## Background
We run a hall where mission teams rehearse planetary landings and visitors watch. We build our own field equipment. We need a full-scale working demonstrator of a sample-return lander for a small moon of Mars, with its return rocket and capsule. It is never fuelled or launched, but landing and release gear are sized for flight masses.

## Goals
- Take loose soil up to 0.8 m in front of the body, in pieces up to 13 mm, and put 200 g into the capsule on top of the rocket. The sample comes out with hand tools.
- Absorb a level touchdown of 1,500 kg at 1 m/s, without bouncing.
- Release a 290 kg rocket at 0.4 m/s or more in weightlessness.
- Give 750 W of solar power in space sunlight near the Earth.
- Aim a directional radio link anywhere in the upper sky that the lander itself doesn't hide.
- Show true-size propellant tanks, at least 700 l in all.

## Constraints
- One lander a year.
- Working bay 6 m wide, 5 m deep and 3.2 m high, including all movement. Ready to move, it passes a door 3.5 m wide.
- Dry mass 600 kg at most, lifted by four DIN 580 M12 eyes.
- 27 V DC; 280 W in normal working.
- Exposed moving parts stay below 0.3 m/s. Motors can be stopped from both front corners and the rear, and don't restart by themselves.
- Dry indoor hall, with abrasive soil dust.
- Our small instruments have two M4 threads, 50 mm apart, in their backs.
- Cost aim: €300,000 for parts and workshop time, without instruments, engines and radio.

---

## What the landing and the hall ask for
A 1,500 kg lander at 1 m/s brings 750 J. The moon's pull is about 0.006 m/s², so a full rebound at 1 m/s would rise some 80 m; the legs must absorb energy, not store it. In the hall the same legs carry up to 600 kg under full gravity, about 2 kN a foot, and mustn't give. Height is tight, because tanks, rocket and capsule stand on one another.

## Tanks beside each other, rocket above
One 700 l sphere would be 1.10 m across. Standing as deep in the frame as the chosen tanks, it would raise the rocket by 0.37 m, and the raised soil pipe would reach 3.23 m. Four spheres of 730 mm hold 200 l each and keep that pipe at 2.86 m. The narrowest gap between their belts is 80 mm, and the rocket's four 50 mm posts lean inward through these valleys.

Four tanks and four thruster outriggers suggest an eight-sided frame, 2,000 mm across flats. An 8 mm deck and a 10 mm top ring are joined by eight folded posts, a central column and box beams. Tabs on the posts place them in slots. Eight screwed panels carry most instruments; the small ones are held from behind through holes 50 mm apart. A machined frame would waste most of its plate; laser-cut sheet and sawn sections need no tooling for one lander a year.

## Legs that crush once
A gas spring would throw the lander back. Each main strut instead holds an aluminium honeycomb cartridge that crushes at 5 kN over 100 mm: 500 J a leg, 1,500 J for three. From the leg's angles, 5 kN in the strut means 3 kN at the foot. At 600 kg a foot carries 1.96 kN, so the strut sees 3.3 kN and the cartridge stands firm.

The rod is a 36 x 2.5 mm tube of 6061-T6, with 19 MPa in its full section at 5 kN and on average 22 MPa beside its 14 mm window. Two braces hold each foot in place and carry about 1.7 kN each in tension. A light spring gives 12 mm of free travel before the cartridge, and a proximity switch reports touchdown within it.

## Getting soil up two metres
The capsule's inlet is 2.02 m up. An arm that reached it from the front of the deck would be 1.9 m long. The chosen arm reaches 1,075 mm. Stretched level, its elbow and wrist joints of about 1 kg each and its tool load the shoulder with 9.81 x (0.45 + 0.9 + 0.3) = 16 N m, or 18 with the links. At 1.9 m that passes 31 N m, above the joint's rated 25.

So the short arm drops soil into a funnel at 742 mm, and nitrogen blows it up a 25 mm tube with a 21 mm bore. A 13 mm stone of 2.7 g/cm³ falls at about 29 m/s in this gas; 40 m/s lifts it and takes about 17 g/s. The gas also squeezes a rubber liner flat under the funnel, so that it can't escape there. The narrowest opening, a check valve at the capsule, is 15 mm wide.

The sampler's two claws hold 7 cm³, about 10 g, so 200 g take some 20 bites. One actuator opens the claws and then pushes the soil out. The rear arm carries a hammered spike that probes the ground and collects nothing. A soft foam sleeve covers it and gives way on the ground. Pressed to a third of its 25 mm, the foam leaves about 9 mm of the spike free; without it 17 mm would be.

## One joint for ten axes
Both arms have four joints and the dish has two. Separate sizes would save some mass at the wrists, but need further sets of housings and spares. Each of the ten has the same motor, gear train, bearing pair and brake. The motor's 0.06 N m through 16:1 and 101:1 gives 97 N m before losses, so the gear's 37 N m is the limit, and the driver holds the current to 0.47 A. The dish needs about 3 N m of its rated 10. A PTFE lip keeps soil dust out of each joint.

The dish turns 90° each way about two crossed axes, on a mast behind the rocket.

## Wings that fold by hand
At about 15% overall efficiency, 750 W needs 3.7 m² of cells. The eight panels have 3.3 m² in all, half in shade and full of instruments. Two wings of 1,370 x 1,900 mm carry 4.4 m². Solid sheet as stiff as their 16.6 mm sandwich would be 10.6 mm thick and weigh 74 kg a wing; two 0.8 mm skins on honeycomb weigh 13 kg.

With ribs, cells and aerial a wing weighs about 20 kg and loads its hinges with some 165 N m when level. Motors for that would serve only the hall, so small springs open the wings in flight and people fold them here, with about 120 N at the tip. Two one-way dampers of 500 N m s/rad let a wing sink at 165/1,000 = 0.165 rad/s, or 0.23 m/s at the tip. Latch pins hold it at both ends.

## Letting the rocket go straight
A single central spring would stand where the rocket's engine is. Four springs sit in cups on a 590 mm square. Each pushes with 185 N at first and 44 N after 80 mm: 9.2 J, or 37 J together, which gives 290 kg 0.5 m/s. Guide pins reach 82 mm into the cups, so they guide the whole stroke. Four pin pullers lock the rocket, and a dowel in one cup's rim lets it go on one way only.

## Making one a year
The frame's plates and posts, panels and covers are laser-cut 5052 sheet, folded where needed. Tank halves are spun and butt welded; they need only a mandrel. Straight tubes are sawn, and most fittings turned or milled from 6061. The soil container is titanium. Motors, gears, valves, dampers and cartridges are catalogue parts.

## Wiring and stopping
Most instrument leads run through a grommet or bush to a ring harness inside the frame, and then each to its own fused socket in a junction box. Arm cables run inside the links and hang in loops at the joints. Three stop buttons, one at each front corner and one at the rear, open two relays in series. The drive supply stays dead until a reset button is pressed, and brakes hold the arms.

## Assembly and service
The frame is welded on a level jig, then drilled and tapped. Engines and electronics go in while it is open, then tanks, valve panel, loaded side panels, legs, arms and dish. The rocket is built aside and lowered on with its locks held open. Soil tube and wings come last. A used cartridge comes out once the strut's lower pin and the gland's three screws are removed; seven screws free the soil liner. Without its strut's pin a leg folds, so four vehicle stands for 1 t each, which belong to the lander but aren't in the model yet, carry it first. A crane lowers it onto them by its eyes, with the outer ends of the deck's box beams over the stands. They are set at 300 mm, 50 mm above the deck's usual height; the feet drop about 20 mm and hang free.

## Check against the brief
- Soil at 0.8 m: met; 0.95 m from the frame with the tool upright.
- 13 mm pieces and 200 g: the narrowest opening is 15 mm, and 200 g lie 33 mm deep in the container, 10 mm under its inlet. Bridging is to be tested. A 1 l bottle at 200 bar holds about 220 g of gas, 13 s of blowing, or 0.65 s a bite; this is the tightest budget. From rest a 13 mm stone needs about 0.9 s by its drag, so the bottle must grow or be refilled.
- Sample out with hand tools: met; fork, dome and lid are screwed.
- Touchdown: 1,500 J against 750 J on paper; a drop is to be tested. The leg springs push back with up to 83 N a strut; the thrusters that hold the lander down, with 120 N a strut, must stop a bounce. One leg alone takes only 500 J. At full crush the frame sinks about 160 mm, and a gas hose under the soil tube then touches the ground; it must be led higher.
- Release: 0.5 m/s without friction, to be tested. In the hall a crane lifts the rocket: at about 80 kg, or 785 N, it only just outweighs the springs' 740 N, so it is to be weighed before its locks are first opened, and ballasted if lighter.
- Solar power: about 900 W by cell area, to be tested.
- Radio link: met by the two axes; the rocket hides part of the forward sky.
- Tanks: met, 800 l.
- Bay: met; 5.0 m wide, 4.3 m deep with both arms stretched, 2.86 m high with the soil pipe up.
- Door: met; 3.0 m with wings folded.
- Mass: estimated at 480 kg, and nearer 540 kg by adding up the pieces; to be weighed. Four threaded bosses take the eyes. Each eye carries 340 kg straight up, so two hold 600 kg; the slings need a spreader frame to pass the top panel's corners.
- Supply: 27 V met. Electronics take about 215 W, which leaves 65 W for motion; the 280 W is to be tested. With every motor stalled, 415 W come from the battery.
- Speed: met by the wings, at most 0.24 m/s at the aerials' outer corners, by the arms, about 0.2 m/s with all joints moving, and by the soil pipe, 0.08 m/s. The hammered spike is faster, though it slides only 4 mm: the solenoid's 2 N, which grow as its gap closes, bring the 37 g of striker and rod to 0.9 m/s or more over 8 mm, and the spike, about as heavy, to at least half of that. It is covered: its point comes at most 17 + 4 = 21 mm out of the nose, and the foam sleeve 25 mm. A hand could press the foam back too, so the controller strikes only when the arm's angles put the sleeve on the ground. A hand beneath it would still be struck, so this stays open: it needs a stiff guard, or the buyer's leave. The depth that the foam leaves is to be tested.
- Stops: met for all motors. A sinking wing isn't stopped, only damped; it has no motor, and about 120 N at its tip hold it. No mechanical stop keeps an arm off the lander; its controller does.
- Instrument threads: met; 4.5 mm holes, 50 mm apart.
- Dust: to be tested; the arm joints have lips, but the sampler's piston and claws run open, and the spike's foam takes up dust. What passes the capsule's 40 micron mesh is blown into the hall; its vents need a finer filter.
- Cost: not costed; to be priced against the €300,000 before release. Sheet and sawn stock, one joint size, hand-folded wings and catalogue parts serve it.

design.py (build123d, millimetres) builds the pieces and their assembly, and ends with product, the parts list, where each made piece names the folder of its shop programs. Its other words: bodies: what moves as one, the first standing still; joins: how the copies of a body hold; joints: a tree, each at 0 in the pose drawn; stops: copies that meet at the end of a range; loops: pins that close a linkage; couples: gears, screws, belts and cables; followers: pushed along until they touch; springs: their two ends; cables: drawn only; order: each copy with the way it comes from, and how far; show: about six seconds of the product at work; digs: goes into the ground; yearly: how many are made in a year; spec: the ratings, loads, sizes and flows of such a product; drives: what moves each axis; tools: tool points with their payload; tolerances: datums, sizes and fits that matter, by piece. Part 1 of 6:

FILE: design.py
"""The lander for the Martian moon Phobos with its return rocket, as a full-scale working model."""

import math

from build123d import *


def sin(angle):
    return math.sin(math.radians(angle))


def cos(angle):
    return math.cos(math.radians(angle))


def tan(angle):
    return math.tan(math.radians(angle))


def leg_of(hypotenuse, other):
    return math.sqrt(hypotenuse**2 - other**2)


# Threads and screws: pitch, clearance hole, and ISO 4762 head (across, high, key)
PITCH = {2: 0.4, 3: 0.5, 4: 0.7, 5: 0.8, 6: 1, 8: 1.25, 10: 1.5, 12: 1.75}
CLEAR = {2: 2.2, 3: 3.4, 4: 4.5, 5: 5.5, 6: 6.6, 8: 9, 10: 11}
SCREW_HEAD = {2: (3.8, 2, 1.5), 3: (5.5, 3, 2.5), 4: (7, 4, 3), 5: (8.5, 5, 4), 6: (10, 6, 5), 8: (13, 8, 6), 10: (16, 10, 8)}
PORT, PORT_PITCH = 12, 1  # M12 x 1: connectors, sensors, thrusters and pin pullers
LEAD_IN, BOX_CORNER, CUTTER_BLEND = 0.5, 0.5, 10
BOND = 0.03  # the play of a round seat that retaining compound fills
PRESS = 0.02  # how much under size a seat is reamed for a dowel; half of it for a small bearing

# Frame
DECK_Z, DECK_T, TOP_Z, RING_T = 250, 8, 915, 10
FLOOR_Z, CEILING_Z = DECK_Z + DECK_T, TOP_Z - RING_T
FRAME_R, RING_INNER = 1000, 885  # to the flats
WALL, WALL_T = 968, 6  # outer face of the panels
PANEL_W, PANEL_H, PANEL_Z = 640, 645, (FLOOR_Z + CEILING_Z) / 2
PANEL_SCREW_U, PANEL_SCREW_Z = 306, (300, 582, 865)
POST_EDGE, POST_BEND = 292, 12
POST_TAB, POST_TAB_U, POST_SLOT = (30, 7), 337, (7.2, 30.4)  # the posts' tabs, and their slots in deck and ring
LIFT_R, LIFT_D, LIFT_H = 900, 40, 30  # four bosses for DIN 580 M12 lifting eyes
RING_WEB_H = 80
LOOM_R, LOOM_Z, HOOK_THROAT, HOOK_W = 790, 680, 72, 12  # the ring harness inside the frame
COLUMN, COLUMN_T = 100, 4
BEAM_W, BEAM_H, BEAM_T, BEAM_END = 40, 60, 3, 940
BEAM_L = BEAM_END - COLUMN / 2
SPOKE_W, HUB_R = 90, 265
WINDOW_D, WINDOW_R = 230, 760
DIAGONALS = (45, 135, 225, 315)
AXES = (0, 90, 180, 270)

# Engines and electronics on the deck
ENGINE_R, ENGINE_HOLE, ENGINE_PCD = 400, 104, 130
AVIONICS_R, AVIONICS_L, AVIONICS_W, AVIONICS_HOLES = 740, 280, 220, (300, 180)
GAS_R, GAS_ANGLE, GAS_H = 500, 292.5, 350  # the nitrogen supply for the soil tube
LANDING_AIDS = {"Laser altimeter": 202.5, "Doppler radar": 337.5}  # they look down through the deck
JUNCTION_R, JUNCTION_ANGLE, JUNCTION, JUNCTION_HOLES = 520, 247.5, (120, 120, 330), (196, 130)
JUNCTION_GRID = (60, 34, 2, 9)  # on each side: pitches, columns, rows; a finger has room beside every plug's 19 mm ring
BOX_SOCKET_PITCH = 55

# Large tanks
TANK_R, TANK_T, TANK_OFFSET, TANK_Z = 365, 2, 575, 1125
BELT_LOW, BELT_HIGH, BELT_RAMP, BELT_STEP = 25, 82, 4, 2.2
BELT_LUGS, BELT_LUG_Z, BELT_LUG_T = (-71, -17, 17, 71), 54, 8
POLE_FLAT, POLE_HOLE, BOSS_D, BOSS_H, STEM_H, TANK_CAP_H, BOSS_PORT_Z = 1, 20, 30, 32, 85, 14, 7
GUSSET_W, GUSSET_T, GUSSET_SLOPE, GUSSET_TOP, STRAP_L = 45, 6, 38, 12, 245
GUSSET_REACH, HEEL_REACH, HEEL_SLOPE = 560, 450, 62
TANK_FOOT_L, TANK_FOOT_T, TANK_FOOT_BOLT = 130, 20, 75

# Valve panel
VALVE_FACE, VALVE_N, VALVE_HALF, VALVE_TOP, VALVE_T = 225, 780, 145, 1370, 4
VALVE_PLATE, VALVE_PLATE_T, VALVE_PLATE_Z, VALVE_PLATE_HOLES = (270, 430), 8, 1148, (132, 336)
VALVE_GRID, VALVE_PIPE_OUT = (66, 84, 4, 5), 30
VALVE_COLUMN = ("Valve", "Panel regulator", "Valve", "Panel check valve", "Relief valve")  # in series, from the foot up
VALVE_L, VALVE_SCREWS, VALVE_SOLE, UNION_DEPTH, COIL_Z = 60, 38, 5, 8, 52
PIPE_D, PIPE_T, RISER_L = 8, 1, VALVE_GRID[1] - VALVE_L + 2 * UNION_DEPTH
RAIL_L, RAIL_W, RAIL_T, RAIL_OUT = 250, 10, 3, 35
VALVE_FOOT_L, VALVE_WEB_H = 150, 330
VALVE_FOOT_HOLES = [(u, n) for u in (-25, 25) for n in (-35, 18 - VALVE_FOOT_L)]

# Legs, in the leg's own plane: out from the middle, and up
LEG_ANGLES = (0, 120, 240)
PIVOT_H, CLEVIS_GAP, CLEVIS_W, CLEVIS_HOLES, CLEVIS_BASE = 37, 30.3, 46, 12, (22, 15)
BRACE_R, BRACE_SPREAD, BRACE_Z = 1010, 275, FLOOR_Z + PIVOT_H
STRUT_R, STRUT_Z = 1040, CEILING_Z - PIVOT_H
FOOT_R, BALL_Z, NODE_Z, KNUCKLE_PIN_Z = 1620, 32, 88, 98
EYE_R, EYE_W, EYE_BORE, EYE_BUSH_L, LEG_PIN = 20, 29, 14, 15, 12
NODE_R, KNUCKLE_SOLE, KNUCKLE_GAP, KNUCKLE_BACK, KNUCKLE_FLOOR = 32, -30, 16.4, -24, -7
BRACE_D, BRACE_T, BRACE_CONE, BRACE_HEAD, BRACE_FOOT = 30, 2, 55, (16, 6), (22, 8)  # the tips of its ends: across, bore
BRACE_SPAN = math.dist((BRACE_R, BRACE_SPREAD, BRACE_Z), (FOOT_R, 0, NODE_Z))
BRACE_L = round(BRACE_SPAN - leg_of(EYE_R, BRACE_HEAD[1] / 2) - leg_of(NODE_R, BRACE_FOOT[1] / 2) - 2 * BRACE_CONE, 1)
STRUT_L = math.hypot(FOOT_R - STRUT_R, STRUT_Z - KNUCKLE_PIN_Z)
STRUT_D, STRUT_T, ROD_D, ROD_T = 45, 2.5, 36, 2.5
STRUT_TIP, STRUT_CONE, SPIGOT_L = (22, 14), 52, 15
CYLINDER_L, GLAND_L, GLAND_LAP, GLAND_D = 300, 45, 20, 54
GLAND_SWITCH_Z, ROD_WINDOW, FREE_TRAVEL = (GLAND_L - GLAND_LAP) / 2, 14, 12  # standing, the leg has used up its free travel
PISTON_L, ROD_L, ROD_FOOT_L, STROKE = 60, 474 + FREE_TRAVEL, 75, 100  # stroke and piston
CARTRIDGE_L, CARTRIDGE_BORE, PISTON_POCKET = CYLINDER_L - SPIGOT_L - PISTON_L - FREE_TRAVEL, 20, 50
# 30 N hold the leg out in flight; the hold-down thrusters alone put 120 N on each strut.
LEG_SPRING = dict(wire=2, outer=19, active_coils=60, free_length=338, fitted_length=CARTRIDGE_L + PISTON_POCKET)
PAD_R, PAD_H, PAD_T, PAD_RIM, PAD_COVER_T = 220, 38, 2.5, 24, 3
BALL_D, FOOT_HUB_D, FOOT_CAP_H, FOOT_PCD, FOOT_TILT, STUD_NECK = 25, 70, 7, 54, 20, 10
STUD_HEX = 16  # 18.5 over its corners: the cap, with a mouth of 19.4, goes on over it

# Wings; hinge sizes are taken from the pin
WING_ROOT, WING_L, WING_W, WING_Z = 1110, 1370, 1900, 907
SKIN_T, CORE_T = 0.8, 15
SANDWICH = CORE_T + 2 * SKIN_T
CELL_W, CELL_PITCH, CELL_T, CELL_L = 54, 60, 0.6, 62
BUS_W, BUS_T = 8, 0.3
WING_STRINGS, WING_STRING_START, WING_STRING_L, ROOT_STRING_L = 22, 42, 1860, 620
RIB_L, RIB_W, TIP_BAR_L, TIP_BAR_W = 300, 40, 1000, 25
CORE_GAP = 1  # round each rib and tip bar in the honeycomb; foaming epoxy fills it
HINGE_X, HINGE_Y, HINGE_Z = 1085, 255, 960
HINGE_W, HINGE_SLOT, HINGE_ARM_T, HINGE_R, HINGE_PIN = 37, 21, 20, 22, 16
HINGE_BOLTS, HINGE_ARM_BOLTS, HINGE_ARM_END = (-180, -150), (90, 130), 150
HINGE_PADS, HINGE_RAMP = (30, 20), (102, 119)  # the arm's depth at each bolt: 270 N m, a folded wing at 4 g, give 165 MPa at the first
HINGE_DOWELS, HINGE_DOWEL, HINGE_SWITCH = (-165, -97), 6, (-15, -34)
LATCH_R, LATCH_PIN, LATCH_THREAD, LATCH_NOSE = 42, 10, 16, 12  # two latches hold a folded wing against 4 g
DAMPER_D, DAMPER_L, DAMPER_HUB, DAMPER_FLANGE, DAMPER_EARS = 56, 56, 12, 6, [(-38, 4), (-38, -33)]
CROSS_PIN, CROSS_PIN_L, CROSS_PIN_ANGLE = 6, 32, 110  # they take the damper's torque through the hinge pin
SPRING_WIRE, SPRING_R, SPRING_TURNS, SPRING_PITCH, SPRING_LEG, SPRING_PEG = 2.5, 14, 8, 3, 52, 46
PEG_D, PEG_DROP, SPRING_PRELOAD = 6, SPRING_R + SPRING_WIRE / 2 + 3, 50
ARBOR_D, ARBOR_L, ARBOR_FLANGE = 23.5, 28.5, 32
AERIAL = [(30, -12), (-480, -12), (-890, 390), (-860, 402), (30, 28)]  # along the tip, and above the middle of the core
AERIAL_T, AERIAL_BAR, AERIAL_BOLTS = 15, 24, (-430, -40)

# Outriggers and thruster clusters
CLUSTER_XY, CLUSTER_BOX, CLUSTER_T, CLUSTER_Z, CLUSTER_H = 995, 70, 6, 715, 245
CLUSTER_LARGE_Z, CLUSTER_SMALL_Z, CLUSTER_SIDE_Z = (925, 750), (842, 798), 735
SHELF_Z, SHELF_T, SHELF_L, SHELF_W, SHELF_Y = 822, 8, 100, 100, 1015
SHELF_PORTS = [(925, 1025), (880, 1047)]
BAR_D, BAR_Z, BAR_ROOT_U, STAY_D, STAY_T, STAY_ROOT, STAY_TOP = 22, 880, 190, 30, 2, (1010, 200), (890, 995)
STOP_X, STOP_OUT, STOP_Z, STOP_W = 1003, 55, 920, 40  # a stop button stands upright behind each front cluster's post
FOOTING_L, FOOTING_W, FOOTING_T, FOOTING_HOLES = 70, 36, 8, 27

# Instruments
CASE, CASE_WALL, CASE_HOLES, CASE_PORT_Z = (140, 110, 70), 4, (124, 94), 30
BOARD, BOARD_T, BOARD_HOLES, BOARD_BOSS, BOARD_BOSS_D = (96, 66), 1.6, (84, 54), 6, 9
CASE_PORTS, POWER_PORTS = (-15, 15), (-33, -11, 11, 33)  # supply and bus, then joints or outputs; battery, logic rail, stop loop, drive rail
CONTROLLER_PLUGS = [(-32, -26), (-41, -6), (-14, 27)]  # supply and bus, joints, outputs
POWER_PLUGS = [(-29, -26), (-22, 26), (6, -27), (28, 26)]  # in the order of the ports
CASE_GROOVES = (4, 22, 8, 1)  # count, pitch, width, depth
SENSOR, SMALL_SENSOR, PROBE = (110, 70, 60), (72, 60, 45), (45, 140)
SENSOR_HOLES, INSTRUMENT_HOLES = 50, 100
COVER_T, COVER_FLANGE, COVER_NOTCH = 2, 20, (45, 35)  # the notches are in the corners of the avionics cover
COVERS = {"Analyser cover": (170, 160, 150), "Spectrometer cover": (210, 176, 60), "Avionics cover": (180, 320, 115)}
TEST_ROWS, TEST_PITCH, TEST_Z, TEST_HOLE = {"Analyser cover": (3, 26), "Spectrometer cover": (6, 0)}, 28, 28, 22  # rows of capped sockets: count, middle
SOIL_PORT_D, SOIL_PORT_X, SOIL_PORT_Z = 40, -42, 105  # the front arm reaches over its own shoulder and feeds the gas analyser from above
DRUM_D, DRUM_T, DRUM_L, DRUM_END_T, DRUM_PCD, LID_PCD, LID_T = 240, 3, 280, 8, 190, 216, 1.5
TRACKER_OUTLINE = [(100, 185), (190, 95), (145, 0)]  # shoulder, waist and bottom corner of one half
TRACKER_DEPTH, TRACKER_AXIS, TRACKER_T, TRACKER_HOLES = 150, 100, 3, [(-110, 35), (110, 35), (-70, 125), (70, 125)]
HOOD_THREAD, HOOD_PITCH, HOOD_SCREW_L, HOOD_NECK = 60, 1.5, 16, 88
SPHERE_R, SMALL_TANK_T, SPHERE_OUT = 127, 1.5, 32
BRACKET_T, BRACKET_W, BRACKET_FOOT, BRACKET_HOLES = 3, 60, 24, (20, 15)
STANDOFF_D, STANDOFF_L = 44, 65
GROMMET_HOLE, LEAD_HOLE, SWITCH_THREAD, SWITCH_HOLE = 22, 9, 22, 22.3  # the switches are to IEC 60947-5-1, 22 mm

# What each panel carries: piece, place along the face, height, turn
PANELS = {
    "Front panel": [("Tracker housing", -105, 686, 0), ("Drum", -28, 410, 0), ("Gold case", -224, 429, 0), ("Beige sensor", -217, 627, 180),
                    ("Gold monitor", -44, 626, 180), ("Grey monitor", 48, 625, -90), ("Tube clamp", 220, 880, 0), ("Tube clamp", 220, 411, 0), ("Grommet", -120, 560, 0)],
    "Left bow panel": [("Gas sphere", -108, 600, 0), ("Purple sensor", -143, 822, 0), ("Black sensor", 127, 822, 180), ("Gold case", -131, 344, -90),
                       ("Gold case", 224, 470, 0),
                       ("Gold monitor", 100, 340, 90), ("Gold probe", 272, 338, 0), ("Footing", -BAR_ROOT_U, BAR_Z, 0), ("Footing", BAR_ROOT_U, BAR_Z, 0), ("Grommet", 110, 600, 0)],
    "Right bow panel": [("Black sensor", -120, 787, 180), ("Analyser cover", -173, 573, 0), ("Gold case", -87, 415, 180), ("Gold case", 81, 691, 0),
                        ("Spectrometer cover", 190, 375, 0),
                        ("Dark probe", 267, 715, 0), ("Gold monitor", 224, 524, 90), ("Footing", -BAR_ROOT_U, BAR_Z, 0), ("Footing", BAR_ROOT_U, BAR_Z, 0), ("Grommet", 20, 520, 0)],
    "Left panel": [("Gas sphere", 150, 544, 180), ("Dark monitor", 170, 310, 90), ("Grommet", -60, 420, 0)],
    "Right panel": [("Gold case", -225, 470, -90), ("Pink sensor", -180, 352, 180), ("Grommet", -40, 520, 0)],
    "Quarter panel": [("Gold case", 0, 600, 0), ("Footing", -BAR_ROOT_U, BAR_Z, 0), ("Footing", BAR_ROOT_U, BAR_Z, 0), ("Grommet", 220, 720, 0)],
    "Service panel": [("Power case", 120, 480, 0), ("Gold case", -120, 480, 0), ("Stop button", 0, 760, 0), ("Main switch", 130, 760, 0), ("Reset button", -100, 760, 0),
                      ("Ground socket", 230, 760, 0), ("Grommet", 0, 620, 0)],
}
FACES = {270: "Front panel", 225: "Left bow panel", 315: "Right bow panel", 180: "Left panel", 0: "Right panel", 45: "Quarter panel", 135: "Quarter panel",
         90: "Service panel"}
SWITCHES = ("Stop button", "Main switch", "Reset button", "Ground socket")
SERVO_CASES = {315: 2, 45: 0, 90: 1}  # face and item of the cases that serve the front arm, the rear arm and the dish

# Servo joint, one size for both arms and the dish; z = 0 lies between its two heads, the output toward +z
JOINT_D, HEAD_W, HEAD_GAP, JOINT_PCD, HEAD_CHAMFER = 60, 42, 0.5, 54, 0.4
HEAD_END = HEAD_GAP + HEAD_W
SEAT_D, LIP_D, LIP_L = 47, 43, 19
LUG_W, LUG_L, SOCKET_FLOOR, LINK_D, LINK_T = 32, 52, 33, 25, 1.5
LANE = 2 * HEAD_GAP + HEAD_W
MAIN_BORE, MAIN_W, MAIN_Z = 35, 14, HEAD_GAP + LIP_L  # matched pair 71807
HUB_PCD, SPLINE_T, COVER_LID_T = 28.5, 5, 4  # strain wave gear of size 17
SPLINE_PILOTS, FLEX_BORE, PILOT_PLAY = (2, 1.2), 11, 0.02  # the circular spline's pilots go into the head and the cover
JOINT_DOWEL, JOINT_DOWEL_L = 3, 16
CLOCK_X, CLOCK_HOLE = 43, 4.1  # an M4 screw in each lug stands in a hole of what the socket takes, and so clocks it
PLANETARY_D, PLANETARY_Z, PLANETARY_L = 22, 2, 26
STATOR_D, STATOR_Z, STATOR_L, SHIELD_D, SHIELD_Z, SHIELD_L = 25, -19, 15, 34, -30, 8
BRAKE_L, SHAFT_END, MOTOR_FLANGE, JOINT_CAP_H = 10, -46, 8, 10  # 10.5 between brake and board, for plugs 7.3 high and their wires
MOTOR_END = -HEAD_END - MOTOR_FLANGE
JOINT_BOARD_D, JOINT_BOARD_HOLES, JOINT_SOCKET = 48, 20.5, 8
BASE_FLANGE, BASE_T, BASE_PCD = 95, 8, 80
TURRET_COLLAR = 2
ENCODER_Z, ENCODER_L, ENCODER_WAY, MOTOR_WAY = 5, 8, 15, 11.5  # the output encoder, and the ways of the leads
PLANETARY_RATIO, WAVE_RATIO = 16, 101

# Arms and dish
ARM_BASES = {"front": (380, -1085, 0), "rear": (440, 1085, 180)}  # x, y, turn
UPPER_ARM, FOREARM, TOOL_L, ELBOW_FOLD = 450, 450, 175, 10
LINK_L, LINK_CABLE_HOLE, LINK_CABLE_AT = UPPER_ARM - 2 * SOCKET_FLOOR, 10, 60
TOOL_BORE, PUSHER_L, PISTON_STROKE, HAMMER_STROKE = 16, 60, 30, 10
PUSHER_END = SOCKET_FLOOR + 1 + PUSHER_L
TOOL_LEAD_Z, TOOL_SLOT = 70, 6  # an actuator's lead leaves its flank here, through a slot that is open to the barrel's rear
# The sampler, in the plane in which its claws swing: x across, z from the wrist's axis. They are open after 10 of the piston's stroke
FORK_SOCKET, FORK_HALF, FORK_W, FORK_GAP, FORK_TIPS, FORK_TIP_L = 14, 17, 29, 16.2, 22, 22
CLAW_W, CLAW_PIVOT, CLAW_PIN, CLAW_PIN_L, CLAW_HUB, CLAW_WALL, CLAW_OPEN, CLAWS_OPEN_AT = 15.9, (12, 141), 3, 28, 3.7, 2, 17, 10
TOE_Z, TOE_R, RAM_HALF, STEM_HALF, RAMP_L, RAM_FACE = 129, 1.5, 7.9, 4.5, 6, 143
STEM_END, STEM_L = PUSHER_END + 3, 10
LEAF_W, LEAF_T, LEAF_SCREWS, LEAF_PRELOAD = 8, 0.4, (84, 90), 11
# The penetrator: the striker flies 8 before it meets the spike, which slides in the nose
STRIKER_L, STRIKER_GAP, SPIKE_D, SPIKE_HEAD, SPIKE_TRAVEL, NOSE_D, NOSE_END, NOSE_POCKET = 22, 8, 10, 6, 4, 20, 158, (15, 14)
ANVIL_Z = PUSHER_END + 2 + STRIKER_L + STRIKER_GAP
SPIKE_SPRING = dict(wire=1, outer=14, active_coils=5, free_length=22, fitted_length=SPIKE_TRAVEL + NOSE_POCKET[1])
SPIKE_SLEEVE = (12, LINK_D, TOOL_L + SPIKE_TRAVEL + 4 - NOSE_END)  # foam, drawn unpressed: bore, outside, and a length that ends 4 beyond the spike's furthest point
DISH_R, DISH_DEPTH, DISH_T, DISH_FLAT = 300, 70, 1.5, 45
DISH_FOCUS = round((DISH_R**2 - DISH_FLAT**2) / (4 * DISH_DEPTH))
MAST_Y, MAST_RISE, MAST_X, MAST_D, MAST_T, MAST_FOOT_T, MAST_BOLTS = 960, 450, 67, 36, 8, 15, 105

# Return rocket
ROCKET_DECK_Z, ROCKET_T, ROCKET_HALF, ROCKET_DEPTH = 1518, 6, 372, 330
ROCKET_TANK_R, ROCKET_TANK_XY, ROCKET_SPHERE_Y = 180, 183, 440
ROCKET_TANK_Z = ROCKET_DECK_Z + ROCKET_T + BOSS_H + ROCKET_TANK_R - POLE_FLAT
SHIM_T = 2  # peeled to suit each tank's length
ROCKET_TOP_Z = 2 * ROCKET_TANK_Z - ROCKET_DECK_Z - ROCKET_T + SHIM_T
SIDE_T, SIDE_LOW, SIDE_ARCH, SIDE_HOLES, SIDE_HOLES_Z = 4, 1400, 1480, 270, (1620, 1825)
SHELF_PLATE, SHELF_PLATE_Z = (660, 400), 1720
SEAT_XY, SEAT_Z, SEAT_T, SEAT_LEAN, SEAT_POST, SEAT_POST_T = 295, 1360, 10, 18, 50, 3
SEAT_POST_L, CUP_L = (SEAT_Z - TOP_Z) / cos(SEAT_LEAN), ROCKET_DECK_Z - SEAT_Z - SEAT_T
SEAT_R = SEAT_XY / cos(45)
KEY_SEAT, KEY_R, KEY_OUT = 135, 24, 5  # a dowel in one cup's rim lets the rocket go on one way only
CUP_D, CUP_BORE, GUIDE_D, GUIDE_END, LOCK_Z, LOCK_STROKE, RELEASE_STROKE = 56, 40, 38.5, 1436, 1490, 8, 80  # inside
ROCKET_ENGINE_HOLE, JET_XY, UMBILICAL_XY, REGULATOR_Y, REGULATOR_L = 90, (200, 310), (110, -110), 250, 50
ROCKET_SOCKETS, ROCKET_SOCKET_L, ROCKET_SOCKET_HOLE = (50, 28, 2, 10), 16, 16  # in the avionics' back: pitches, columns, rows
# The battery stands opposite the avionics, the tracker and the aerials, and brings the centre of mass onto the engine's axis
ROCKET_BATTERY, ROCKET_BATTERY_HOLES, ROCKET_BATTERY_AT = (130, 180, 90), (100, 150), (605, 1725)  # size, holes, and its middle's y and z
TRAY_W, TRAY_LIP, TRAY_LAP, ROCKET_POLES = 200, 25, 32, (-20, 20)
SHACKLE_HOLE, SHACKLE_INSET = 20, 28  # a spreader frame lifts the rocket by its sides
TOP_PANEL, TOP_PANEL_Z, TOP_PANEL_HOLE, TOP_POSTS = 1220, 1976, 400, (345, 315)
TOP_STRINGS, TOP_SHORT_ROWS, TOP_STRING_L, TOP_SHORT_L = 20, 8, 1178, 372
STALK_XY, STALK_D, STALK_L, COUPLER = (248, -640), 32, 142, (68, 42, 42)
CAPSULE_R, CAPSULE_Z, CAPSULE_H, CAPSULE_T, CAPSULE_BASE_T = 186, 1985, 330, 2, 8
CAPSULE_KEYS, CAPSULE_KEY_R, CAPSULE_KEY_D, DOME_SCREWS = (90, 250), 150, 8, 6  # the keys' angles from the inlet
CAPSULE_CROWN, CAPSULE_SLOPE, CAPSULE_BENDS = 95, 58, (133, 318)
CAPSULE_SEAT_D, CAPSULE_SEAT_T, CAPSULE_SEAT_Z = 240, 3, 1905
BAND_W, BAND_T, BAND_ANGLE, BAND_BOLT = 25, 1.5, 240, 203
BUCKLE, BUCKLE_BAR, BUCKLE_T, BUCKLE_Z = (33, 40), 7, 3, 72
BAND_TAKE_UP, BAND_SHOULDER = 2, (5, 16)  # each foot is pulled down by a spring of 65 N on a shoulder screw
BAND_SPRING = dict(wire=1.4, outer=9, active_coils=4, free_length=16, fitted_length=BAND_SHOULDER[1] - BAND_TAKE_UP - BAND_T)
CONTAINER_D, CONTAINER_H, CONTAINER_WALL, CONTAINER_FLOOR, CONTAINER_LID_T = 86, 130, 7, 12, 4  # 200 g of soil lie 33 deep, 10 under the inlet
CONTAINER_DOWEL = -28  # turns the inlet to the dome's hole
VENT_D, VENTS, VENT_Z, VENT_PCD, MESH_H = 20, 8, 103, 150, 30
BOOM_Y, BOOM_Z, BOOM_L, BOOM_BOX, BOOM_T, BOOM_STALKS, BOOM_JET = -300, 1624, 195, (40, 70), 6, (45, 155), 125
VANE_LEAN, VANE_H, VANE_W, VANE_T = 16, 280, 160, 10
MOUNT_ANGLE, MOUNT_KNEE, MOUNT_FACE, MOUNT_W, MOUNT_T, MOUNT_FOOT = 37, (-45, 110), 140, 110, 4, 115

# Soil tube
SOIL_D, SOIL_T, SOIL_BEND = 25, 2, 50
SOIL_X, SOIL_Y, SOIL_BOTTOM, SOIL_RETURN = 220, -(WALL + STANDOFF_L + 1.5), 205, 36  # the return leg is turned toward +x
SOIL_END, INLET_Z, SLEEVE_D, SLEEVE_T, FUNNEL_D, FUNNEL_H, FUNNEL_MOUTH = 444, 742, 42, 2, 58, 12, 42
# The sleeve is a pinch valve, which the conveying gas itself shuts: its liner, 37 wide when flat, hangs free in a chamber of 38
LINER_BORE, LINER_D, BARB_D, BARB_L, PINCH_BORE, PINCH_FLANGE = 21, 25, 21.8, 18, 18, 6  # the barbs squeeze the liner's wall by a fifth
CLAMP_RING_L, NIPPLE_TAIL, NIPPLE_PCD, FUNNEL_PCD, PILOT_Z, PILOT_L = 20, 30, 31.5, 50, 30, 22
LINER_Z, SOIL_MOUTH = SOIL_END + PINCH_FLANGE, INLET_Z - FUNNEL_H
LINER_L = SOIL_MOUTH - LINER_Z
SLEEVE_L = LINER_L - 2 * PINCH_FLANGE
NOZZLE_D, NOZZLE_T, NOZZLE_X, NOZZLE_LEGS, NOZZLE_BEND = 6, 1, 80, (15, 25), 15  # blows along the bottom of the bend
GAS_HOSE, HOSE_UNION_FLATS, HOSE_UNION_DEPTH, HOSE_UNION_OUT = 8, 14, 12, 26  # a union clamps each gas hose to its tube
SADDLE_T, SADDLE_HOLES = 1.5, 42
GATE_Z, GATE_H, GATE_W, GATE_HINGE, GATE_LUG, GATE_MOTOR_D, GATE_MOTOR_L, FLAP_H = 1930, 80, 56, (-42, 22), 20, 32, 70, 24
GATE_SOCKET, SWING_SHAFT, SWING_FLAT, FLAP_SCREW_Y, FLAP_NUT_SEAT = 30, 10, 4, -14, 17
SOIL_TOP = GATE_Z - GATE_H + GATE_SOCKET
ARCH_Z, INLET_END, INLET_D, INLET_T = 2020, 192, 24, 1.5
INLET_RISE, INLET_SLOPE, INLET_BEND, INLET_LEG = 40, 35, 48, 37  # the inlet climbs in two bends, to enter above the soil
INLET_CLIMB = (INLET_RISE - 2 * INLET_BEND * (1 - cos(INLET_SLOPE))) / sin(INLET_SLOPE)
INLET_L = 2 * INLET_LEG + 2 * INLET_BEND * sin(INLET_SLOPE) + INLET_CLIMB * cos(INLET_SLOPE)
STUB_D, STUB_L, STUB_SOCKET, INLET_START = 27, 20, 10.5, 182  # the inlet ends inside the dome, and the fork's stub slips over it
INLET_GAP = 3  # a foam ring, 4 thick, is squeezed into it
# The arch's coned collar drops into a fork on the inlet, which centres it and wedges it onto the foam
COLLAR_D, COLLAR_LAND, COLLAR_CONE = 36, 2, 4.5
INLET_FORK_W, INLET_FORK_H, INLET_FORK_GAP, INLET_FORK_T, INLET_FORK_FLARE = 52, 22, 8, 4, 8
ARCH_RISE, ARCH_RUN = ARCH_Z - GATE_Z - 0.5, round(math.hypot(SOIL_X, SOIL_Y) - INLET_END - INLET_GAP, 1)

UP, DOWN = (0, 0, 1), (0, 0, -1)
FLIP = Rot(180, 0, 0)
ON = (Align.CENTER, Align.CENTER, Align.MIN)
UNDER = (Align.CENTER, Align.CENTER, Align.MAX)


# Sketches and features that many pieces share


def trace_lines(points):
    """Lines through the points; a third number is the radius of the arc that leads to its point, positive to the left."""
    for a, b in zip(points, points[1:]):
        if math.dist(a[:2], b[:2]) < 1e-6:
            continue
        if len(b) == 3:
            RadiusArc(a[:2], b[:2], -b[2])
        else:
            Line(a[:2], b)


def outline(points, plane=Plane.XY, lead_in=0, blended=()):
    """A closed outline; lead_in chamfers its square outside corners, and the blended corners have room for the cutter."""
    with BuildSketch(plane) as sketch:
        with BuildLine():
            trace_lines([*points, points[0]])
        make_face()
        if blended:
            fillet(sketch.vertices().filter_by(lambda v: any(math.dist((v.X, v.Y), point) < 1e-6 for point in blended)), CUTTER_BLEND)
        if lead_in:
            face, corners = sketch.sketch_local.face(), []
            for vertex in sketch.vertices():
                around = [face.is_inside(Vector(vertex) + Vector(dx, dy)) for dx in (-0.05, 0.05) for dy in (-0.05, 0.05)]
                edges = [e for e in sketch.edges() if e.distance_to(vertex) < 1e-6]
                square = all(e.geom_type == GeomType.LINE and e.length > 2.5 * lead_in for e in edges) and abs(edges[0].tangent_at().dot(edges[1].tangent_at())) < 1e-6
                if sum(around) == 1 and square and vertex.X > 0:
                    corners.append(vertex)
            if corners:
                chamfer(corners, lead_in)
    return sketch.sketch


def turned(points, lead_in=LEAD_IN):
    """Revolves the half section (radius, z) about Z."""
    revolve(outline(points, Plane.XZ, lead_in), Axis.Z)


def folded(points, thickness, radius, plane=Plane.XZ):
    """The section of a sheet whose middle runs through the points; a third number is that bend's own inner radius."""
    middle = [Vector(*p[:2]) for p in points]
    ways = [(b - a).normalized() for a, b in zip(middle, middle[1:])]
    faces = []
    for side in (1, -1):
        def beside(point, way):
            return tuple(point + Vector(-way.Y, way.X) * side * thickness / 2)[:2]

        run = [beside(middle[0], ways[0])]
        for corner, given, before, after in zip(middle[1:], points[1:], ways, ways[1:]):
            turn = math.atan2(before.cross(after).Z, before.dot(after))
            bend = (given[2] if len(given) == 3 else radius) + thickness / 2
            setback, hand = bend * math.tan(abs(turn) / 2), math.copysign(1, turn)
            run += [beside(corner - before * setback, before), (*beside(corner + after * setback, after), hand * bend - side * thickness / 2)]
        faces.append([*run, beside(middle[-1], ways[-1])])
    with BuildSketch(plane) as sketch:
        with BuildLine():
            for run in (*faces, [faces[0][0], faces[1][0]], [faces[0][-1], faces[1][-1]]):
                trace_lines(run)
        make_face()
    return sketch.sketch


def mirrored(half):
    """The whole run of points from its right half."""
    return [(-p[0], *p[1:]) for p in reversed(half)] + list(half)


def grid(length, width):
    return [(x * length / 2, y * width / 2) for x in (-1, 1) for y in (-1, 1)]


def array(dx, dy, columns, rows):
    """Column by column, each from the bottom up."""
    return [((i - (columns - 1) / 2) * dx, (j - (rows - 1) / 2) * dy) for i in range(columns) for j in range(rows)]


def circle(diameter, count, start=0):
    return [(diameter / 2 * cos(start + 360 * k / count), diameter / 2 * sin(start + 360 * k / count)) for k in range(count)]


def at(origin, z=UP, x=None):
    return Plane(origin, x_dir=x, z_dir=z).location


def holes(places, diameter, depth=None):
    """Holes down from each place; through all without a depth."""
    with Locations(*places):
        Hole(diameter / 2, depth)


def tapped(places, size, depth):
    """Blind tapped holes down from each place, with the tap drill's run-out."""
    holes(places, size, depth)
    holes(places, round(size - PITCH[size], 2), depth + 2 * PITCH[size])


def on_level(points, z):
    return [(x, y, z) for x, y in points]


def tube(diameter, wall, length):
    """Round tube along Z from 0."""
    Cylinder(diameter / 2, length, align=ON)
    Cylinder(diameter / 2 - wall, length, align=ON, mode=Mode.SUBTRACT)


def box_tube(width, height, wall, length, start=0):
    with BuildSketch(Plane.XY.offset(start)) as section:
        RectangleRounded(width, height, wall + BOX_CORNER)
        RectangleRounded(width - 2 * wall, height - 2 * wall, BOX_CORNER, mode=Mode.SUBTRACT)
    extrude(section.sketch, length, dir=UP)


def mitred(length, start, end):
    """Saws what lies along Z at 0 and at length; each cut rises toward +x by its angle."""
    split(bisect_by=Plane((0, 0, 0), z_dir=(-sin(start), 0, cos(start))), keep=Keep.TOP)
    split(bisect_by=Plane((0, 0, length), z_dir=(-sin(end), 0, cos(end))), keep=Keep.BOTTOM)


def swept_tube(points, diameter, wall):
    """A tube bent in the XZ plane; the points are as for trace_lines."""
    with BuildLine(Plane.XZ) as path:
        trace_lines(points)
    start = Vector(points[0][0], 0, points[0][1])
    with BuildSketch(Plane(start, z_dir=UP)) as section:
        Circle(diameter / 2)
        Circle(diameter / 2 - wall, mode=Mode.SUBTRACT)
    sweep(section.sketch, path.wire())


def spot(place, x=0, y=0, z=0):
    return list((place * Pos(x, y, z)).position)


def plan(place, x=0, y=0):
    return tuple(spot(place, x, y)[:2])


# Places that several pieces are drilled for


def face_place(angle, u=0, z=PANEL_Z):
    """On the outside of a panel: x along it, y up, z outward."""
    return Rot(0, 0, angle) * at((WALL, u, z), (1, 0, 0), (0, 1, 0))


def tank_foot_places():
    """Each tank has two gussets toward the frame's corners and a heel toward the middle: their turn about the tank, and reach."""
    return [(-45, GUSSET_REACH), (45, GUSSET_REACH), (180, HEEL_REACH)]


def brace_clevis_places():
    return [Rot(0, 0, angle) * Pos(BRACE_R, side * BRACE_SPREAD) for angle in LEG_ANGLES for side in (-1, 1)]


GAS_PLACE = Rot(0, 0, GAS_ANGLE) * Pos(GAS_R, 0, FLOOR_Z)
AID_PLACES = {name: Rot(0, 0, angle) * Pos(GAS_R, 0, FLOOR_Z) for name, angle in LANDING_AIDS.items()}
JUNCTION_PLACE = Rot(0, 0, JUNCTION_ANGLE) * Pos(JUNCTION_R, 0, FLOOR_Z)


def post_slots():
    """Each slot's outer edge places a tab."""
    return [Rot(0, 0, angle) * Pos(WALL - WALL_T + 0.2 - POST_SLOT[0] / 2, side * POST_TAB_U) for angle in FACES for side in (-1, 1)]


def stay_root_place(sx, sy):
    """The footing of an outrigger's lower stay, x along the face."""
    n, u = STAY_ROOT
    return Pos(sx * (n - u) * cos(45), sy * (n + u) * cos(45)) * Rot(0, 0, -45 * sx * sy)


QUADRANTS = [(1, -1), (-1, -1), (-1, 1), (1, 1)]


# Frame


def make_deck():
    with BuildPart() as deck:
        with BuildSketch():
            RegularPolygon(FRAME_R, 8, major_radius=False, rotation=22.5)
            with Locations(*[place * Pos(-40, 0) for place in brace_clevis_places()]):
                SlotCenterToCenter(80, 68)
            with Locations(*[stay_root_place(*q) for q in QUADRANTS]):
                RectangleRounded(FOOTING_L + 14, FOOTING_W + 14, 10)
            with Locations(*[Pos(x, y, 0) * Rot(0, 0, turn + 90) * Pos(80, 0) for x, y, turn in ARM_BASES.values()]):
                SlotCenterToCenter(160, BASE_FLANGE + 15)
            with PolarLocations(WINDOW_R, 8, 22.5):
                Circle(WINDOW_D / 2, mode=Mode.SUBTRACT)
            with Locations(*post_slots()):
                Rectangle(*POST_SLOT, mode=Mode.SUBTRACT)
        extrude(amount=DECK_T)
        holes(circle(2 * ENGINE_R, 4) + [plan(place) for place in AID_PLACES.values()], ENGINE_HOLE)
        holes([plan(place, *p) for place in (GAS_PLACE, *AID_PLACES.values()) for p in circle(ENGINE_PCD, 4, 45)], 6)
        holes([plan(JUNCTION_PLACE, *p) for p in grid(*JUNCTION_HOLES)], 6)
        holes([plan(Rot(0, 0, a) * Pos(ENGINE_R, 0), *p) for a in AXES for p in circle(ENGINE_PCD, 4, 45)], 6)
        holes([plan(Rot(0, 0, a) * Pos(AVIONICS_R, 0) * Rot(0, 0, 90), *p) for a in AXES for p in grid(*AVIONICS_HOLES)], 6)
        holes([plan(place, x) for place in brace_clevis_places() for x in (-CLEVIS_HOLES, CLEVIS_HOLES)], CLEAR[8])
        holes([plan(stay_root_place(*q), x) for q in QUADRANTS for x in (-FOOTING_HOLES, FOOTING_HOLES)], CLEAR[5])
        holes([base[:2] for base in ARM_BASES.values()], JOINT_D + 0.4)  # the arm's 60 mm pilot
        holes([plan(Pos(*base[:2]), *p) for base in ARM_BASES.values() for p in circle(BASE_PCD, 6)], CLEAR[5])
    return deck.part


def make_top_ring():
    with BuildPart() as ring:
        with BuildSketch():
            RegularPolygon(FRAME_R, 8, major_radius=False, rotation=22.5)
            RegularPolygon(RING_INNER, 8, major_radius=False, rotation=22.5, mode=Mode.SUBTRACT)
            for angle in DIAGONALS[:2]:
                Rectangle(2 * BEAM_END, SPOKE_W, rotation=angle)
            Circle(HUB_R)
            with PolarLocations(STRUT_R - 30, 3, LEG_ANGLES[0]):
                SlotCenterToCenter(60, 68)
            with Locations(*post_slots()):
                Rectangle(*POST_SLOT, mode=Mode.SUBTRACT)
        extrude(amount=RING_T)
        holes([plan(Rot(0, 0, a) * Pos(TANK_OFFSET, 0) * Rot(0, 0, turn), reach - TANK_FOOT_BOLT) for a in AXES for turn, reach in tank_foot_places()], CLEAR[10])
        holes([plan(Rot(0, 0, a), STRUT_R + x) for a in LEG_ANGLES for x in (-CLEVIS_HOLES, CLEVIS_HOLES)], CLEAR[8])
        holes([(sx * (HINGE_X + x), sy * HINGE_Y) for sx, sy in QUADRANTS for x in HINGE_BOLTS], CLEAR[8])
        holes([(sx * (HINGE_X + x), sy * HINGE_Y) for sx, sy in QUADRANTS for x in HINGE_DOWELS], HINGE_DOWEL + PRESS)
        holes([plan(Rot(0, 0, VALVE_FACE), VALVE_N + n, u) for u, n in VALVE_FOOT_HOLES], 6)
        holes([(x, MAST_Y) for x in (-MAST_BOLTS, MAST_BOLTS)], 8)
    return ring.part


def make_corner_post():
    """Folded through 45 degrees; +x points out through the corner."""
    middle = WALL - 1.5 * WALL_T
    edge = plan(Rot(0, 0, 22.5), middle, -POST_EDGE)
    with BuildPart() as post:
        extrude(folded([(edge[0], -edge[1]), (middle / cos(22.5), 0), edge], WALL_T, POST_BEND, Plane.XY), CEILING_Z - FLOOR_Z, dir=UP)
        with Locations(*[face_place(side * 22.5, -side * POST_TAB_U, PANEL_Z - FLOOR_Z) * Pos(0, 0, middle - WALL) for side in (-1, 1)]):
            Box(POST_TAB[0], CEILING_Z - FLOOR_Z + 2 * POST_TAB[1], WALL_T)
        holes([face_place(side * 22.5, -side * PANEL_SCREW_U, z - FLOOR_Z) for side in (-1, 1) for z in PANEL_SCREW_Z], 4, 3 * WALL_T)
    return post.part


def make_lifting_boss():
    """Welded on over a beam's end; a DIN 580 M12 eye, whose shank is 20.5 long, seats on it."""
    with BuildPart() as boss:
        turned([(0, 0), (LIFT_D / 2, 0), (LIFT_D / 2, LIFT_H), (0, LIFT_H)])
        tapped([(0, 0, LIFT_H)], 12, 23)
    return boss.part


def make_ring_web():
    """Stiffens the top ring from post to post, where a leg's strut stands in the middle of a face."""
    with BuildPart() as web:
        Box(2 * POST_EDGE, RING_WEB_H, WALL_T, align=(Align.CENTER, Align.MAX, Align.MAX))
    return web.part


def make_loom_hook():
    """Hangs from a beam; the ring harness lies at the origin, and is laid in from -x."""
    r, rim, top = HOOK_THROAT / 2, HOOK_THROAT / 2 + HOOK_W, CEILING_Z - BEAM_H - LOOM_Z
    with BuildPart() as hook:
        extrude(outline([(rim, top), (0, top), (r, top - 80), (r, 0), (0, -r, -r), (-r, 0, -r), (-rim, 0, HOOK_W / 2), (0, -rim, rim), (rim, 0, rim)]), WALL_T / 2,
                both=True)
    return hook.part


def make_column():
    with BuildPart() as column:
        box_tube(COLUMN, COLUMN, COLUMN_T, CEILING_Z - FLOOR_Z)
    return column.part


def make_beam():
    with BuildPart() as beam:
        box_tube(BEAM_W, BEAM_H, BEAM_T, BEAM_L)
    return beam.part


def make_seat_post():
    with BuildPart() as post:
        box_tube(SEAT_POST, SEAT_POST, SEAT_POST_T, SEAT_POST_L + 2 * SEAT_POST, -SEAT_POST)
        mitred(SEAT_POST_L, SEAT_LEAN, SEAT_LEAN)
    return post.part


def make_seat_plate():
    with BuildPart() as plate:
        with BuildSketch():
            RectangleRounded(CUP_D + 12, CUP_D + 8, 8)
        extrude(amount=SEAT_T)
        holes([(0, 0)], 12)  # vents the post
    return plate.part


def make_spring_cup():
    with BuildPart() as cup:
        tube(CUP_D, (CUP_D - CUP_BORE) / 2, CUP_L)
        holes([at((CUP_D / 2, 0, LOCK_Z - SEAT_Z - SEAT_T), (1, 0, 0))], PORT, CUP_D / 2)
        holes([(-KEY_R, 0, CUP_L)], JOINT_DOWEL + 0.1, JOINT_DOWEL_L - KEY_OUT)
    return cup.part


def mounting_holes(item):
    """The holes that an item needs in its panel: diameter, places."""
    lead = (LEAD_HOLE, [(0, 0)])
    if item.endswith("case"):
        return [(CLEAR[4], grid(*CASE_HOLES))]
    if item.endswith(("sensor", "monitor")):
        return [(CLEAR[4], circle(SENSOR_HOLES, 2))]
    if item.endswith("probe"):
        return [(CLEAR[4], circle(INSTRUMENT_HOLES, 2, 90)), lead]
    if item in COVERS:
        return [(4, cover_holes(item)), (CLEAR[4], circle(INSTRUMENT_HOLES, 2)), (ROCKET_SOCKET_HOLE, array(*ROCKET_SOCKETS)) if item == "Avionics cover" else lead]
    return {
        "Tracker housing": [(CLEAR[4], TRACKER_HOLES)],
        "Drum": [(CLEAR[4], circle(DRUM_PCD, 4, 45)), (13, circle(INSTRUMENT_HOLES, 2)), lead],
        "Gas sphere": [(2 * SPHERE_R, [(0, 0)]), (4, sphere_bracket_holes())],
        "Tube clamp": [(CLEAR[4], circle(2 * SADDLE_HOLES, 2))],
        "Footing": [(CLEAR[5], circle(2 * FOOTING_HOLES, 2))],
        "Grommet": [(GROMMET_HOLE, [(0, 0)])],
        **dict.fromkeys(SWITCHES, [(SWITCH_HOLE, [(0, 0)])]),
        "Tracker mount": [(4, mount_holes())],
    }[item]


def cover_holes(name):
    width, height, _ = COVERS[name]
    return grid(width - 40, height + COVER_FLANGE + 4)


def capped_sockets(name):
    """The mouths of an instrument's sockets for ground tests, just inside the top of its cover."""
    count, middle = TEST_ROWS.get(name, (0, 0))
    return [at((middle + (k - (count - 1) / 2) * TEST_PITCH, COVERS[name][1] / 2 - COVER_T - 0.5, TEST_Z), (0, 1, 0)) for k in range(count)]


def sphere_bracket_holes():
    return grid(2 * BRACKET_HOLES[0], 2 * (SPHERE_R - POLE_FLAT + BOSS_H + BRACKET_HOLES[1]))


def mount_holes():
    return [(x, y) for x in (80, 102) for y in (-35, 35)]


def drill_for(items, level):
    for item, u, z, turn in items:
        for diameter, places in mounting_holes(item):
            holes([plan(Pos(u, z - level) * Rot(0, 0, turn), *p) for p in places], diameter)


def make_panel(name):
    """The outside lies at z = 0."""
    with BuildPart() as panel:
        with BuildSketch():
            RectangleRounded(PANEL_W, PANEL_H, 3)
        extrude(amount=-WALL_T)
        holes([(side * PANEL_SCREW_U, z - PANEL_Z) for side in (-1, 1) for z in PANEL_SCREW_Z], CLEAR[4])
        drill_for(PANELS[name], PANEL_Z)
    return panel.part

# Tanks


def dome_faces(radius, wall):
    """Where the flat round the pole ends, outside and inside."""
    pole = radius - POLE_FLAT
    return (leg_of(radius, pole), pole), (leg_of(radius - wall, pole - wall), pole - wall)


def on_sphere(radius, z):
    return leg_of(radius, z), z


def make_hemisphere(radius, wall):
    outer, inner = dome_faces(radius, wall)
    hole = POLE_HOLE / 2
    with BuildPart() as half:
        turned([(hole, outer[1]), outer, (radius, 0, -radius), (radius - wall, 0), (*inner, radius - wall), (hole, inner[1])], 0)
    return half.part


def make_tank_dome():
    """The tank's belt is a wide bead above the equator."""
    outer, inner = dome_faces(TANK_R, TANK_T)
    hole, belt, inside = POLE_HOLE / 2, TANK_R + BELT_STEP, TANK_R - TANK_T
    top, bottom = BELT_HIGH + BELT_RAMP, BELT_LOW - BELT_RAMP
    with BuildPart() as dome:
        turned([(hole, outer[1]), outer, (*on_sphere(TANK_R, top), -TANK_R), on_sphere(belt, BELT_HIGH), (*on_sphere(belt, BELT_LOW), -belt), on_sphere(TANK_R, bottom),
                (TANK_R, 0, -TANK_R),
                (inside, 0), (*on_sphere(inside, bottom + 0.4), inside), on_sphere(belt - TANK_T, BELT_LOW + 0.4), (*on_sphere(belt - TANK_T, BELT_HIGH - 0.9),
                                                                                                                    belt - TANK_T),
                on_sphere(inside, top - 0.9), (*inner, inside), (hole, inner[1])], 0)
    return dome.part


BOSS_PORT = at((BOSS_D / 2, 0, BOSS_PORT_Z), (1, 0, 0))


def make_tank_boss(height):
    """Welded into a pole; the screw that holds the tank goes into its end, and the M5 side port leads inside."""
    with BuildPart() as boss:
        turned([(0, -4), (POLE_HOLE / 2 - 0.1, -4), (POLE_HOLE / 2 - 0.1, 0), (BOSS_D / 2, 0), (BOSS_D / 2, height), (0, height)] if height == BOSS_H else
               [(0, -4), (POLE_HOLE / 2 - 0.1, -4), (POLE_HOLE / 2 - 0.1, 0), (BOSS_D / 2, 0), (BOSS_D / 2, 16), (8, 30), (8, height), (0, height)])
        tapped([(0, 0, height)], 6, 12)
        holes([at((0, 0, -4), DOWN)], 6.5, 15)
        holes([BOSS_PORT], 5, BOSS_D / 2)
    return boss.part


def make_tank_cap():
    """Its M5 side port lets in the pressure gas."""
    with BuildPart() as cap:
        turned([(0, -4), (POLE_HOLE / 2 - 0.1, -4), (POLE_HOLE / 2 - 0.1, 0), (BOSS_D / 2, 0), (BOSS_D / 2, TANK_CAP_H), (0, TANK_CAP_H)])
        holes([at((0, 0, -4), DOWN)], 6.5, 15)
        holes([BOSS_PORT], 5, BOSS_D / 2)
    return cap.part


def make_belt_lug():
    with BuildPart() as lug:
        with BuildSketch():
            RectangleRounded(30, 38, 3)
        extrude(amount=BELT_LUG_T)
        holes([(0, 0)], 6)  # takes a blanket's M6 stud; it is no lifting point
    return lug.part


def make_tank_doubler():  # bonded on, as no spun dome can carry it
    """The five-cornered pad on the front tank, toward +x of its centre."""
    half, top, waist, tip = 100, 200, 162, 100
    with BuildPart() as doubler:
        with BuildSketch(Plane.YZ):
            Polygon((-half, top), (-half, waist), (0, tip), (half, waist), (half, top), align=None)
            fillet(vertices(), 10)
        extrude(amount=TANK_R + 10)
        Sphere(TANK_R + 3, rotation=(0, 0, 180), mode=Mode.INTERSECT)
        Sphere(TANK_R + 0.1, rotation=(0, 0, 180), mode=Mode.SUBTRACT)
    return doubler.part


def gusset_slope(reach):
    """The ends of a gusset's sloping edge, from the tank's centre, and its fall."""
    root, fall = on_sphere(TANK_R + 0.1, GUSSET_TOP), GUSSET_SLOPE if reach == GUSSET_REACH else HEEL_SLOPE
    return root, (reach, root[1] - (reach - root[0]) * tan(fall)), fall


def make_tank_gusset(reach):
    """The web between tank and foot; y is up."""
    (root, end, _), sole = gusset_slope(reach), TOP_Z + TANK_FOOT_T - TANK_Z
    with BuildPart() as gusset:
        extrude(outline([root, (*on_sphere(TANK_R + 0.1, sole), -TANK_R - 0.1), (reach, sole), end]), GUSSET_T / 2, both=True)
    return gusset.part


def make_gusset_strap():
    with BuildPart() as strap:
        Box(STRAP_L, GUSSET_W, GUSSET_T, align=(Align.MIN, Align.CENTER, Align.MIN))
    return strap.part


def make_tank_foot():
    """Its bolt lies at the origin."""
    with BuildPart() as foot:
        with BuildSketch():
            with Locations((TANK_FOOT_BOLT - TANK_FOOT_L / 2, 0)):
                RectangleRounded(TANK_FOOT_L, GUSSET_W + 12, 4)
        extrude(amount=TANK_FOOT_T)
        holes([(0, 0)], 10)
    return foot.part


def make_sphere_bracket():
    """Its foot lies on the panel, toward +y; the shelf's inner face is y = 0."""
    t = BRACKET_T
    with BuildPart() as bracket:
        extrude(folded([(BRACKET_FOOT, t / 2), (t / 2, t / 2), (t / 2, SPHERE_OUT + 18)], t, t, Plane.YZ), BRACKET_W / 2, both=True)
        holes([(side * BRACKET_HOLES[0], BRACKET_HOLES[1], t) for side in (-1, 1)], CLEAR[4], t)
        holes([at((0, t, SPHERE_OUT), (0, 1, 0))], CLEAR[6], t)
    return bracket.part


# Valve panel


def make_valve_frame():
    """x along the face, y up from the top ring, z outward; both wings turn back toward their tanks."""
    t, height = VALVE_T, VALVE_TOP - TOP_Z
    root = (VALVE_N + VALVE_HALF) * cos(45)  # the wing's plane, from the frame's middle
    tank = ((VALVE_N - VALVE_HALF) * cos(45), TANK_Z - TOP_Z)  # the tank's centre, along the wing and up
    clear, border, foot = leg_of(TANK_R + 12, root - TANK_OFFSET - t), 15, 8

    def beside_tank(radius, y):
        return tank[0] - leg_of(radius, y - tank[1]), y

    with BuildPart() as frame:
        tip = (VALVE_HALF + 200 * cos(45), -t / 2 - 200 * sin(45))
        section = Plane((0, foot + 2, 0), x_dir=(1, 0, 0), z_dir=(0, -1, 0))
        extrude(folded(mirrored([(VALVE_HALF, -t / 2), tip]), t, t + 1, section), height - foot - 2, dir=(0, 1, 0))
        for side in (-1, 1):
            wing = Plane((side * VALVE_HALF, 0, -t / 2), x_dir=(side * cos(45), 0, -sin(45)), z_dir=(sin(45), 0, side * cos(45)))
            waste = [(25, 0), (210, 0), (210, height), beside_tank(clear, height), (*beside_tank(clear, 130), clear)]
            window = [(border + 6, 70), beside_tank(clear + border, 140), (*beside_tank(clear + border, height - border), -clear - border), (border + 6, height - border)]
            for cut in (waste, window):
                extrude(outline(cut, wing), t, both=True, mode=Mode.SUBTRACT)
        extrude(folded([(foot + 4, -t / 2), (t / 2, -t / 2), (t / 2, -VALVE_FOOT_L)], t, t + 1, Plane.YZ), SPOKE_W / 2, both=True)
        holes([at((u, t, n), (0, 1, 0)) for u, n in VALVE_FOOT_HOLES], CLEAR[6], t)
        holes([(x, y + VALVE_PLATE_Z - TOP_Z, 0) for x, y in grid(*VALVE_PLATE_HOLES)], CLEAR[4], t)
    return frame.part


def make_valve_web():
    """Welded into the corner between the frame's back and its foot; x runs back along the foot, y is up."""
    length, corner = VALVE_FOOT_L - VALVE_T - 4, 10
    with BuildPart() as web:
        extrude(outline([(corner, 0), (length, 0), (length, 15), (15, VALVE_WEB_H), (0, VALVE_WEB_H), (0, corner)]), VALVE_T / 2, both=True)
    return web.part


VALVE_PLACES, VALVE_FEET = array(*VALVE_GRID), circle(VALVE_SCREWS, 2)
RAIL_POSTS = array(2 * VALVE_GRID[0], VALVE_GRID[1], 2, VALVE_GRID[3] - 1)


def make_valve_plate():
    with BuildPart() as plate:
        with BuildSketch():
            RectangleRounded(*VALVE_PLATE, 6)
        extrude(amount=VALVE_PLATE_T)
        holes([plan(Pos(*place), *foot) for place in VALVE_PLACES for foot in VALVE_FEET], 4)
        holes(RAIL_POSTS + grid(*VALVE_PLATE_HOLES), 4)
    return plate.part


def make_riser():
    """Leads from one valve's outlet to the next one's inlet."""
    with BuildPart() as pipe:
        tube(PIPE_D, PIPE_T, RISER_L)
    return pipe.part


def make_rail():
    """Guards the pipes and carries the harness's ties; nothing flows in it."""
    with BuildPart() as rail:
        Box(RAIL_L, RAIL_W, RAIL_T, align=ON)
        holes(circle(2 * VALVE_GRID[0], 2), CLEAR[4])
    return rail.part


# Legs


def make_leg_clevis():
    """Stands on z = 0, its pin along Y."""
    base, boss = CLEVIS_BASE, 13
    with BuildPart() as clevis:
        side = [(-base[0], 0), (base[0], 0), base, (boss, 30), (boss, PIVOT_H), (0, PIVOT_H + boss, boss), (-boss, PIVOT_H, boss), (-boss, 30), (-base[0], base[1])]
        extrude(outline(side, Plane.XZ, blended=[side[3], side[7]]), CLEVIS_W / 2, both=True)
        with Locations((0, 0, base[1])):
            Box(60, CLEVIS_GAP, 60, align=ON, mode=Mode.SUBTRACT)
        holes([at((0, 0, PIVOT_H), (0, 1, 0))], LEG_PIN)
        holes([at((x, 0, 0), DOWN) for x in (-CLEVIS_HOLES, CLEVIS_HOLES)], 8, base[1])
    return clevis.part


LEG_CLIP_Z = -CLEVIS_W - 0.3


def make_leg_pin():
    """The groove takes a DIN 6799 clip of size 9."""
    r, groove = LEG_PIN / 2 - 0.02, LEG_CLIP_Z - 1.15
    with BuildPart() as pin:
        turned([(0, 3), (8.5, 3), (9, 2.5), (9, 0), (r, 0), (r, LEG_CLIP_Z), (4.5, LEG_CLIP_Z), (4.5, groove), (r, groove), (r, groove - 2.5), (r - LEAD_IN, groove - 3),
                (0, groove - 3)], 0)
    return pin.part


def make_strut_eye(stock=0):
    """A ball with two flats, so that a strut can be welded on at any angle. stock: left in the bore until it is welded."""
    flat, mouth, bore = on_sphere(EYE_R, EYE_W / 2), EYE_BORE / 2 + LEAD_IN, EYE_BORE / 2 - stock
    with BuildPart() as eye:
        turned([(mouth, -flat[1]), (flat[0], -flat[1]), (*flat, EYE_R), (mouth, flat[1]), (bore, flat[1] - mouth + bore), (bore, mouth - bore - flat[1])], 0)
    return eye.part


def make_tube_end(diameter, wall, length, tip):
    """A hollow cone from its tip at z = 0, with a spigot for the tube."""
    r, spigot, neck, bore = diameter / 2, diameter / 2 - wall - 0.1, tip[0] / 2, tip[1] / 2
    with BuildPart() as end:
        turned([(bore, 0), (neck, 0), (neck, 6), (r, length - 10), (r, length), (spigot, length), (spigot, length + SPIGOT_L), (bore, length + SPIGOT_L)], 0.3)
    return end.part


def make_tube(diameter, wall, length):
    with BuildPart() as piece:
        tube(diameter, wall, length)
    return piece.part


def make_brace():
    with BuildPart() as brace:
        tube(BRACE_D, BRACE_T, BRACE_L)
        holes([at((BRACE_D / 2, 0, z), (1, 0, 0)) for z in (2 * SPIGOT_L, BRACE_L - 2 * SPIGOT_L)], 3, BRACE_D / 2)  # vent the weld and drain the bath
    return brace.part


def make_knuckle_blank():
    """The braces meet on its ball; the flats are as far apart as a clevis is wide."""
    r, z = on_sphere(NODE_R, CLEVIS_W / 2)
    with BuildPart() as blank:
        turned([(0, -z), (r, -z), (r, z, NODE_R), (0, z)], 0)
    return blank.part


def knuckle_slot(plane=Plane.XY):
    """Open toward +x, away from the braces."""
    with BuildSketch(plane) as slot:
        with Locations((KNUCKLE_BACK, 0)):
            RectangleRounded(2 * NODE_R + 10, KNUCKLE_GAP, 6.5, align=(Align.MIN, Align.CENTER))
    return slot.sketch


def make_knuckle():
    """y is up. The main strut is pinned in its slot, close to where the braces' lines meet; the foot's stud goes in from below."""
    blank = make_knuckle_blank()
    with BuildPart() as knuckle:
        add(blank)
        split(bisect_by=Plane((0, KNUCKLE_SOLE, 0), z_dir=(0, 1, 0)), keep=Keep.TOP)
        extrude(knuckle_slot(Plane((0, KNUCKLE_FLOOR, 0), x_dir=(1, 0, 0), z_dir=(0, 1, 0))), 2 * NODE_R, dir=(0, 1, 0), mode=Mode.SUBTRACT)
        holes([(0, KNUCKLE_PIN_Z - NODE_Z)], LEG_PIN)
        holes([at((0, KNUCKLE_SOLE, 0), (0, -1, 0))], 12, KNUCKLE_FLOOR - KNUCKLE_SOLE)
    return knuckle.part


def make_pad_dish():
    t = PAD_T
    with BuildPart() as dish:
        revolve(folded([(POLE_HOLE / 2, t / 2), (PAD_R - t / 2, t / 2), (PAD_R - t / 2, PAD_H)], t, PAD_RIM), Axis.Z)
    return dish.part
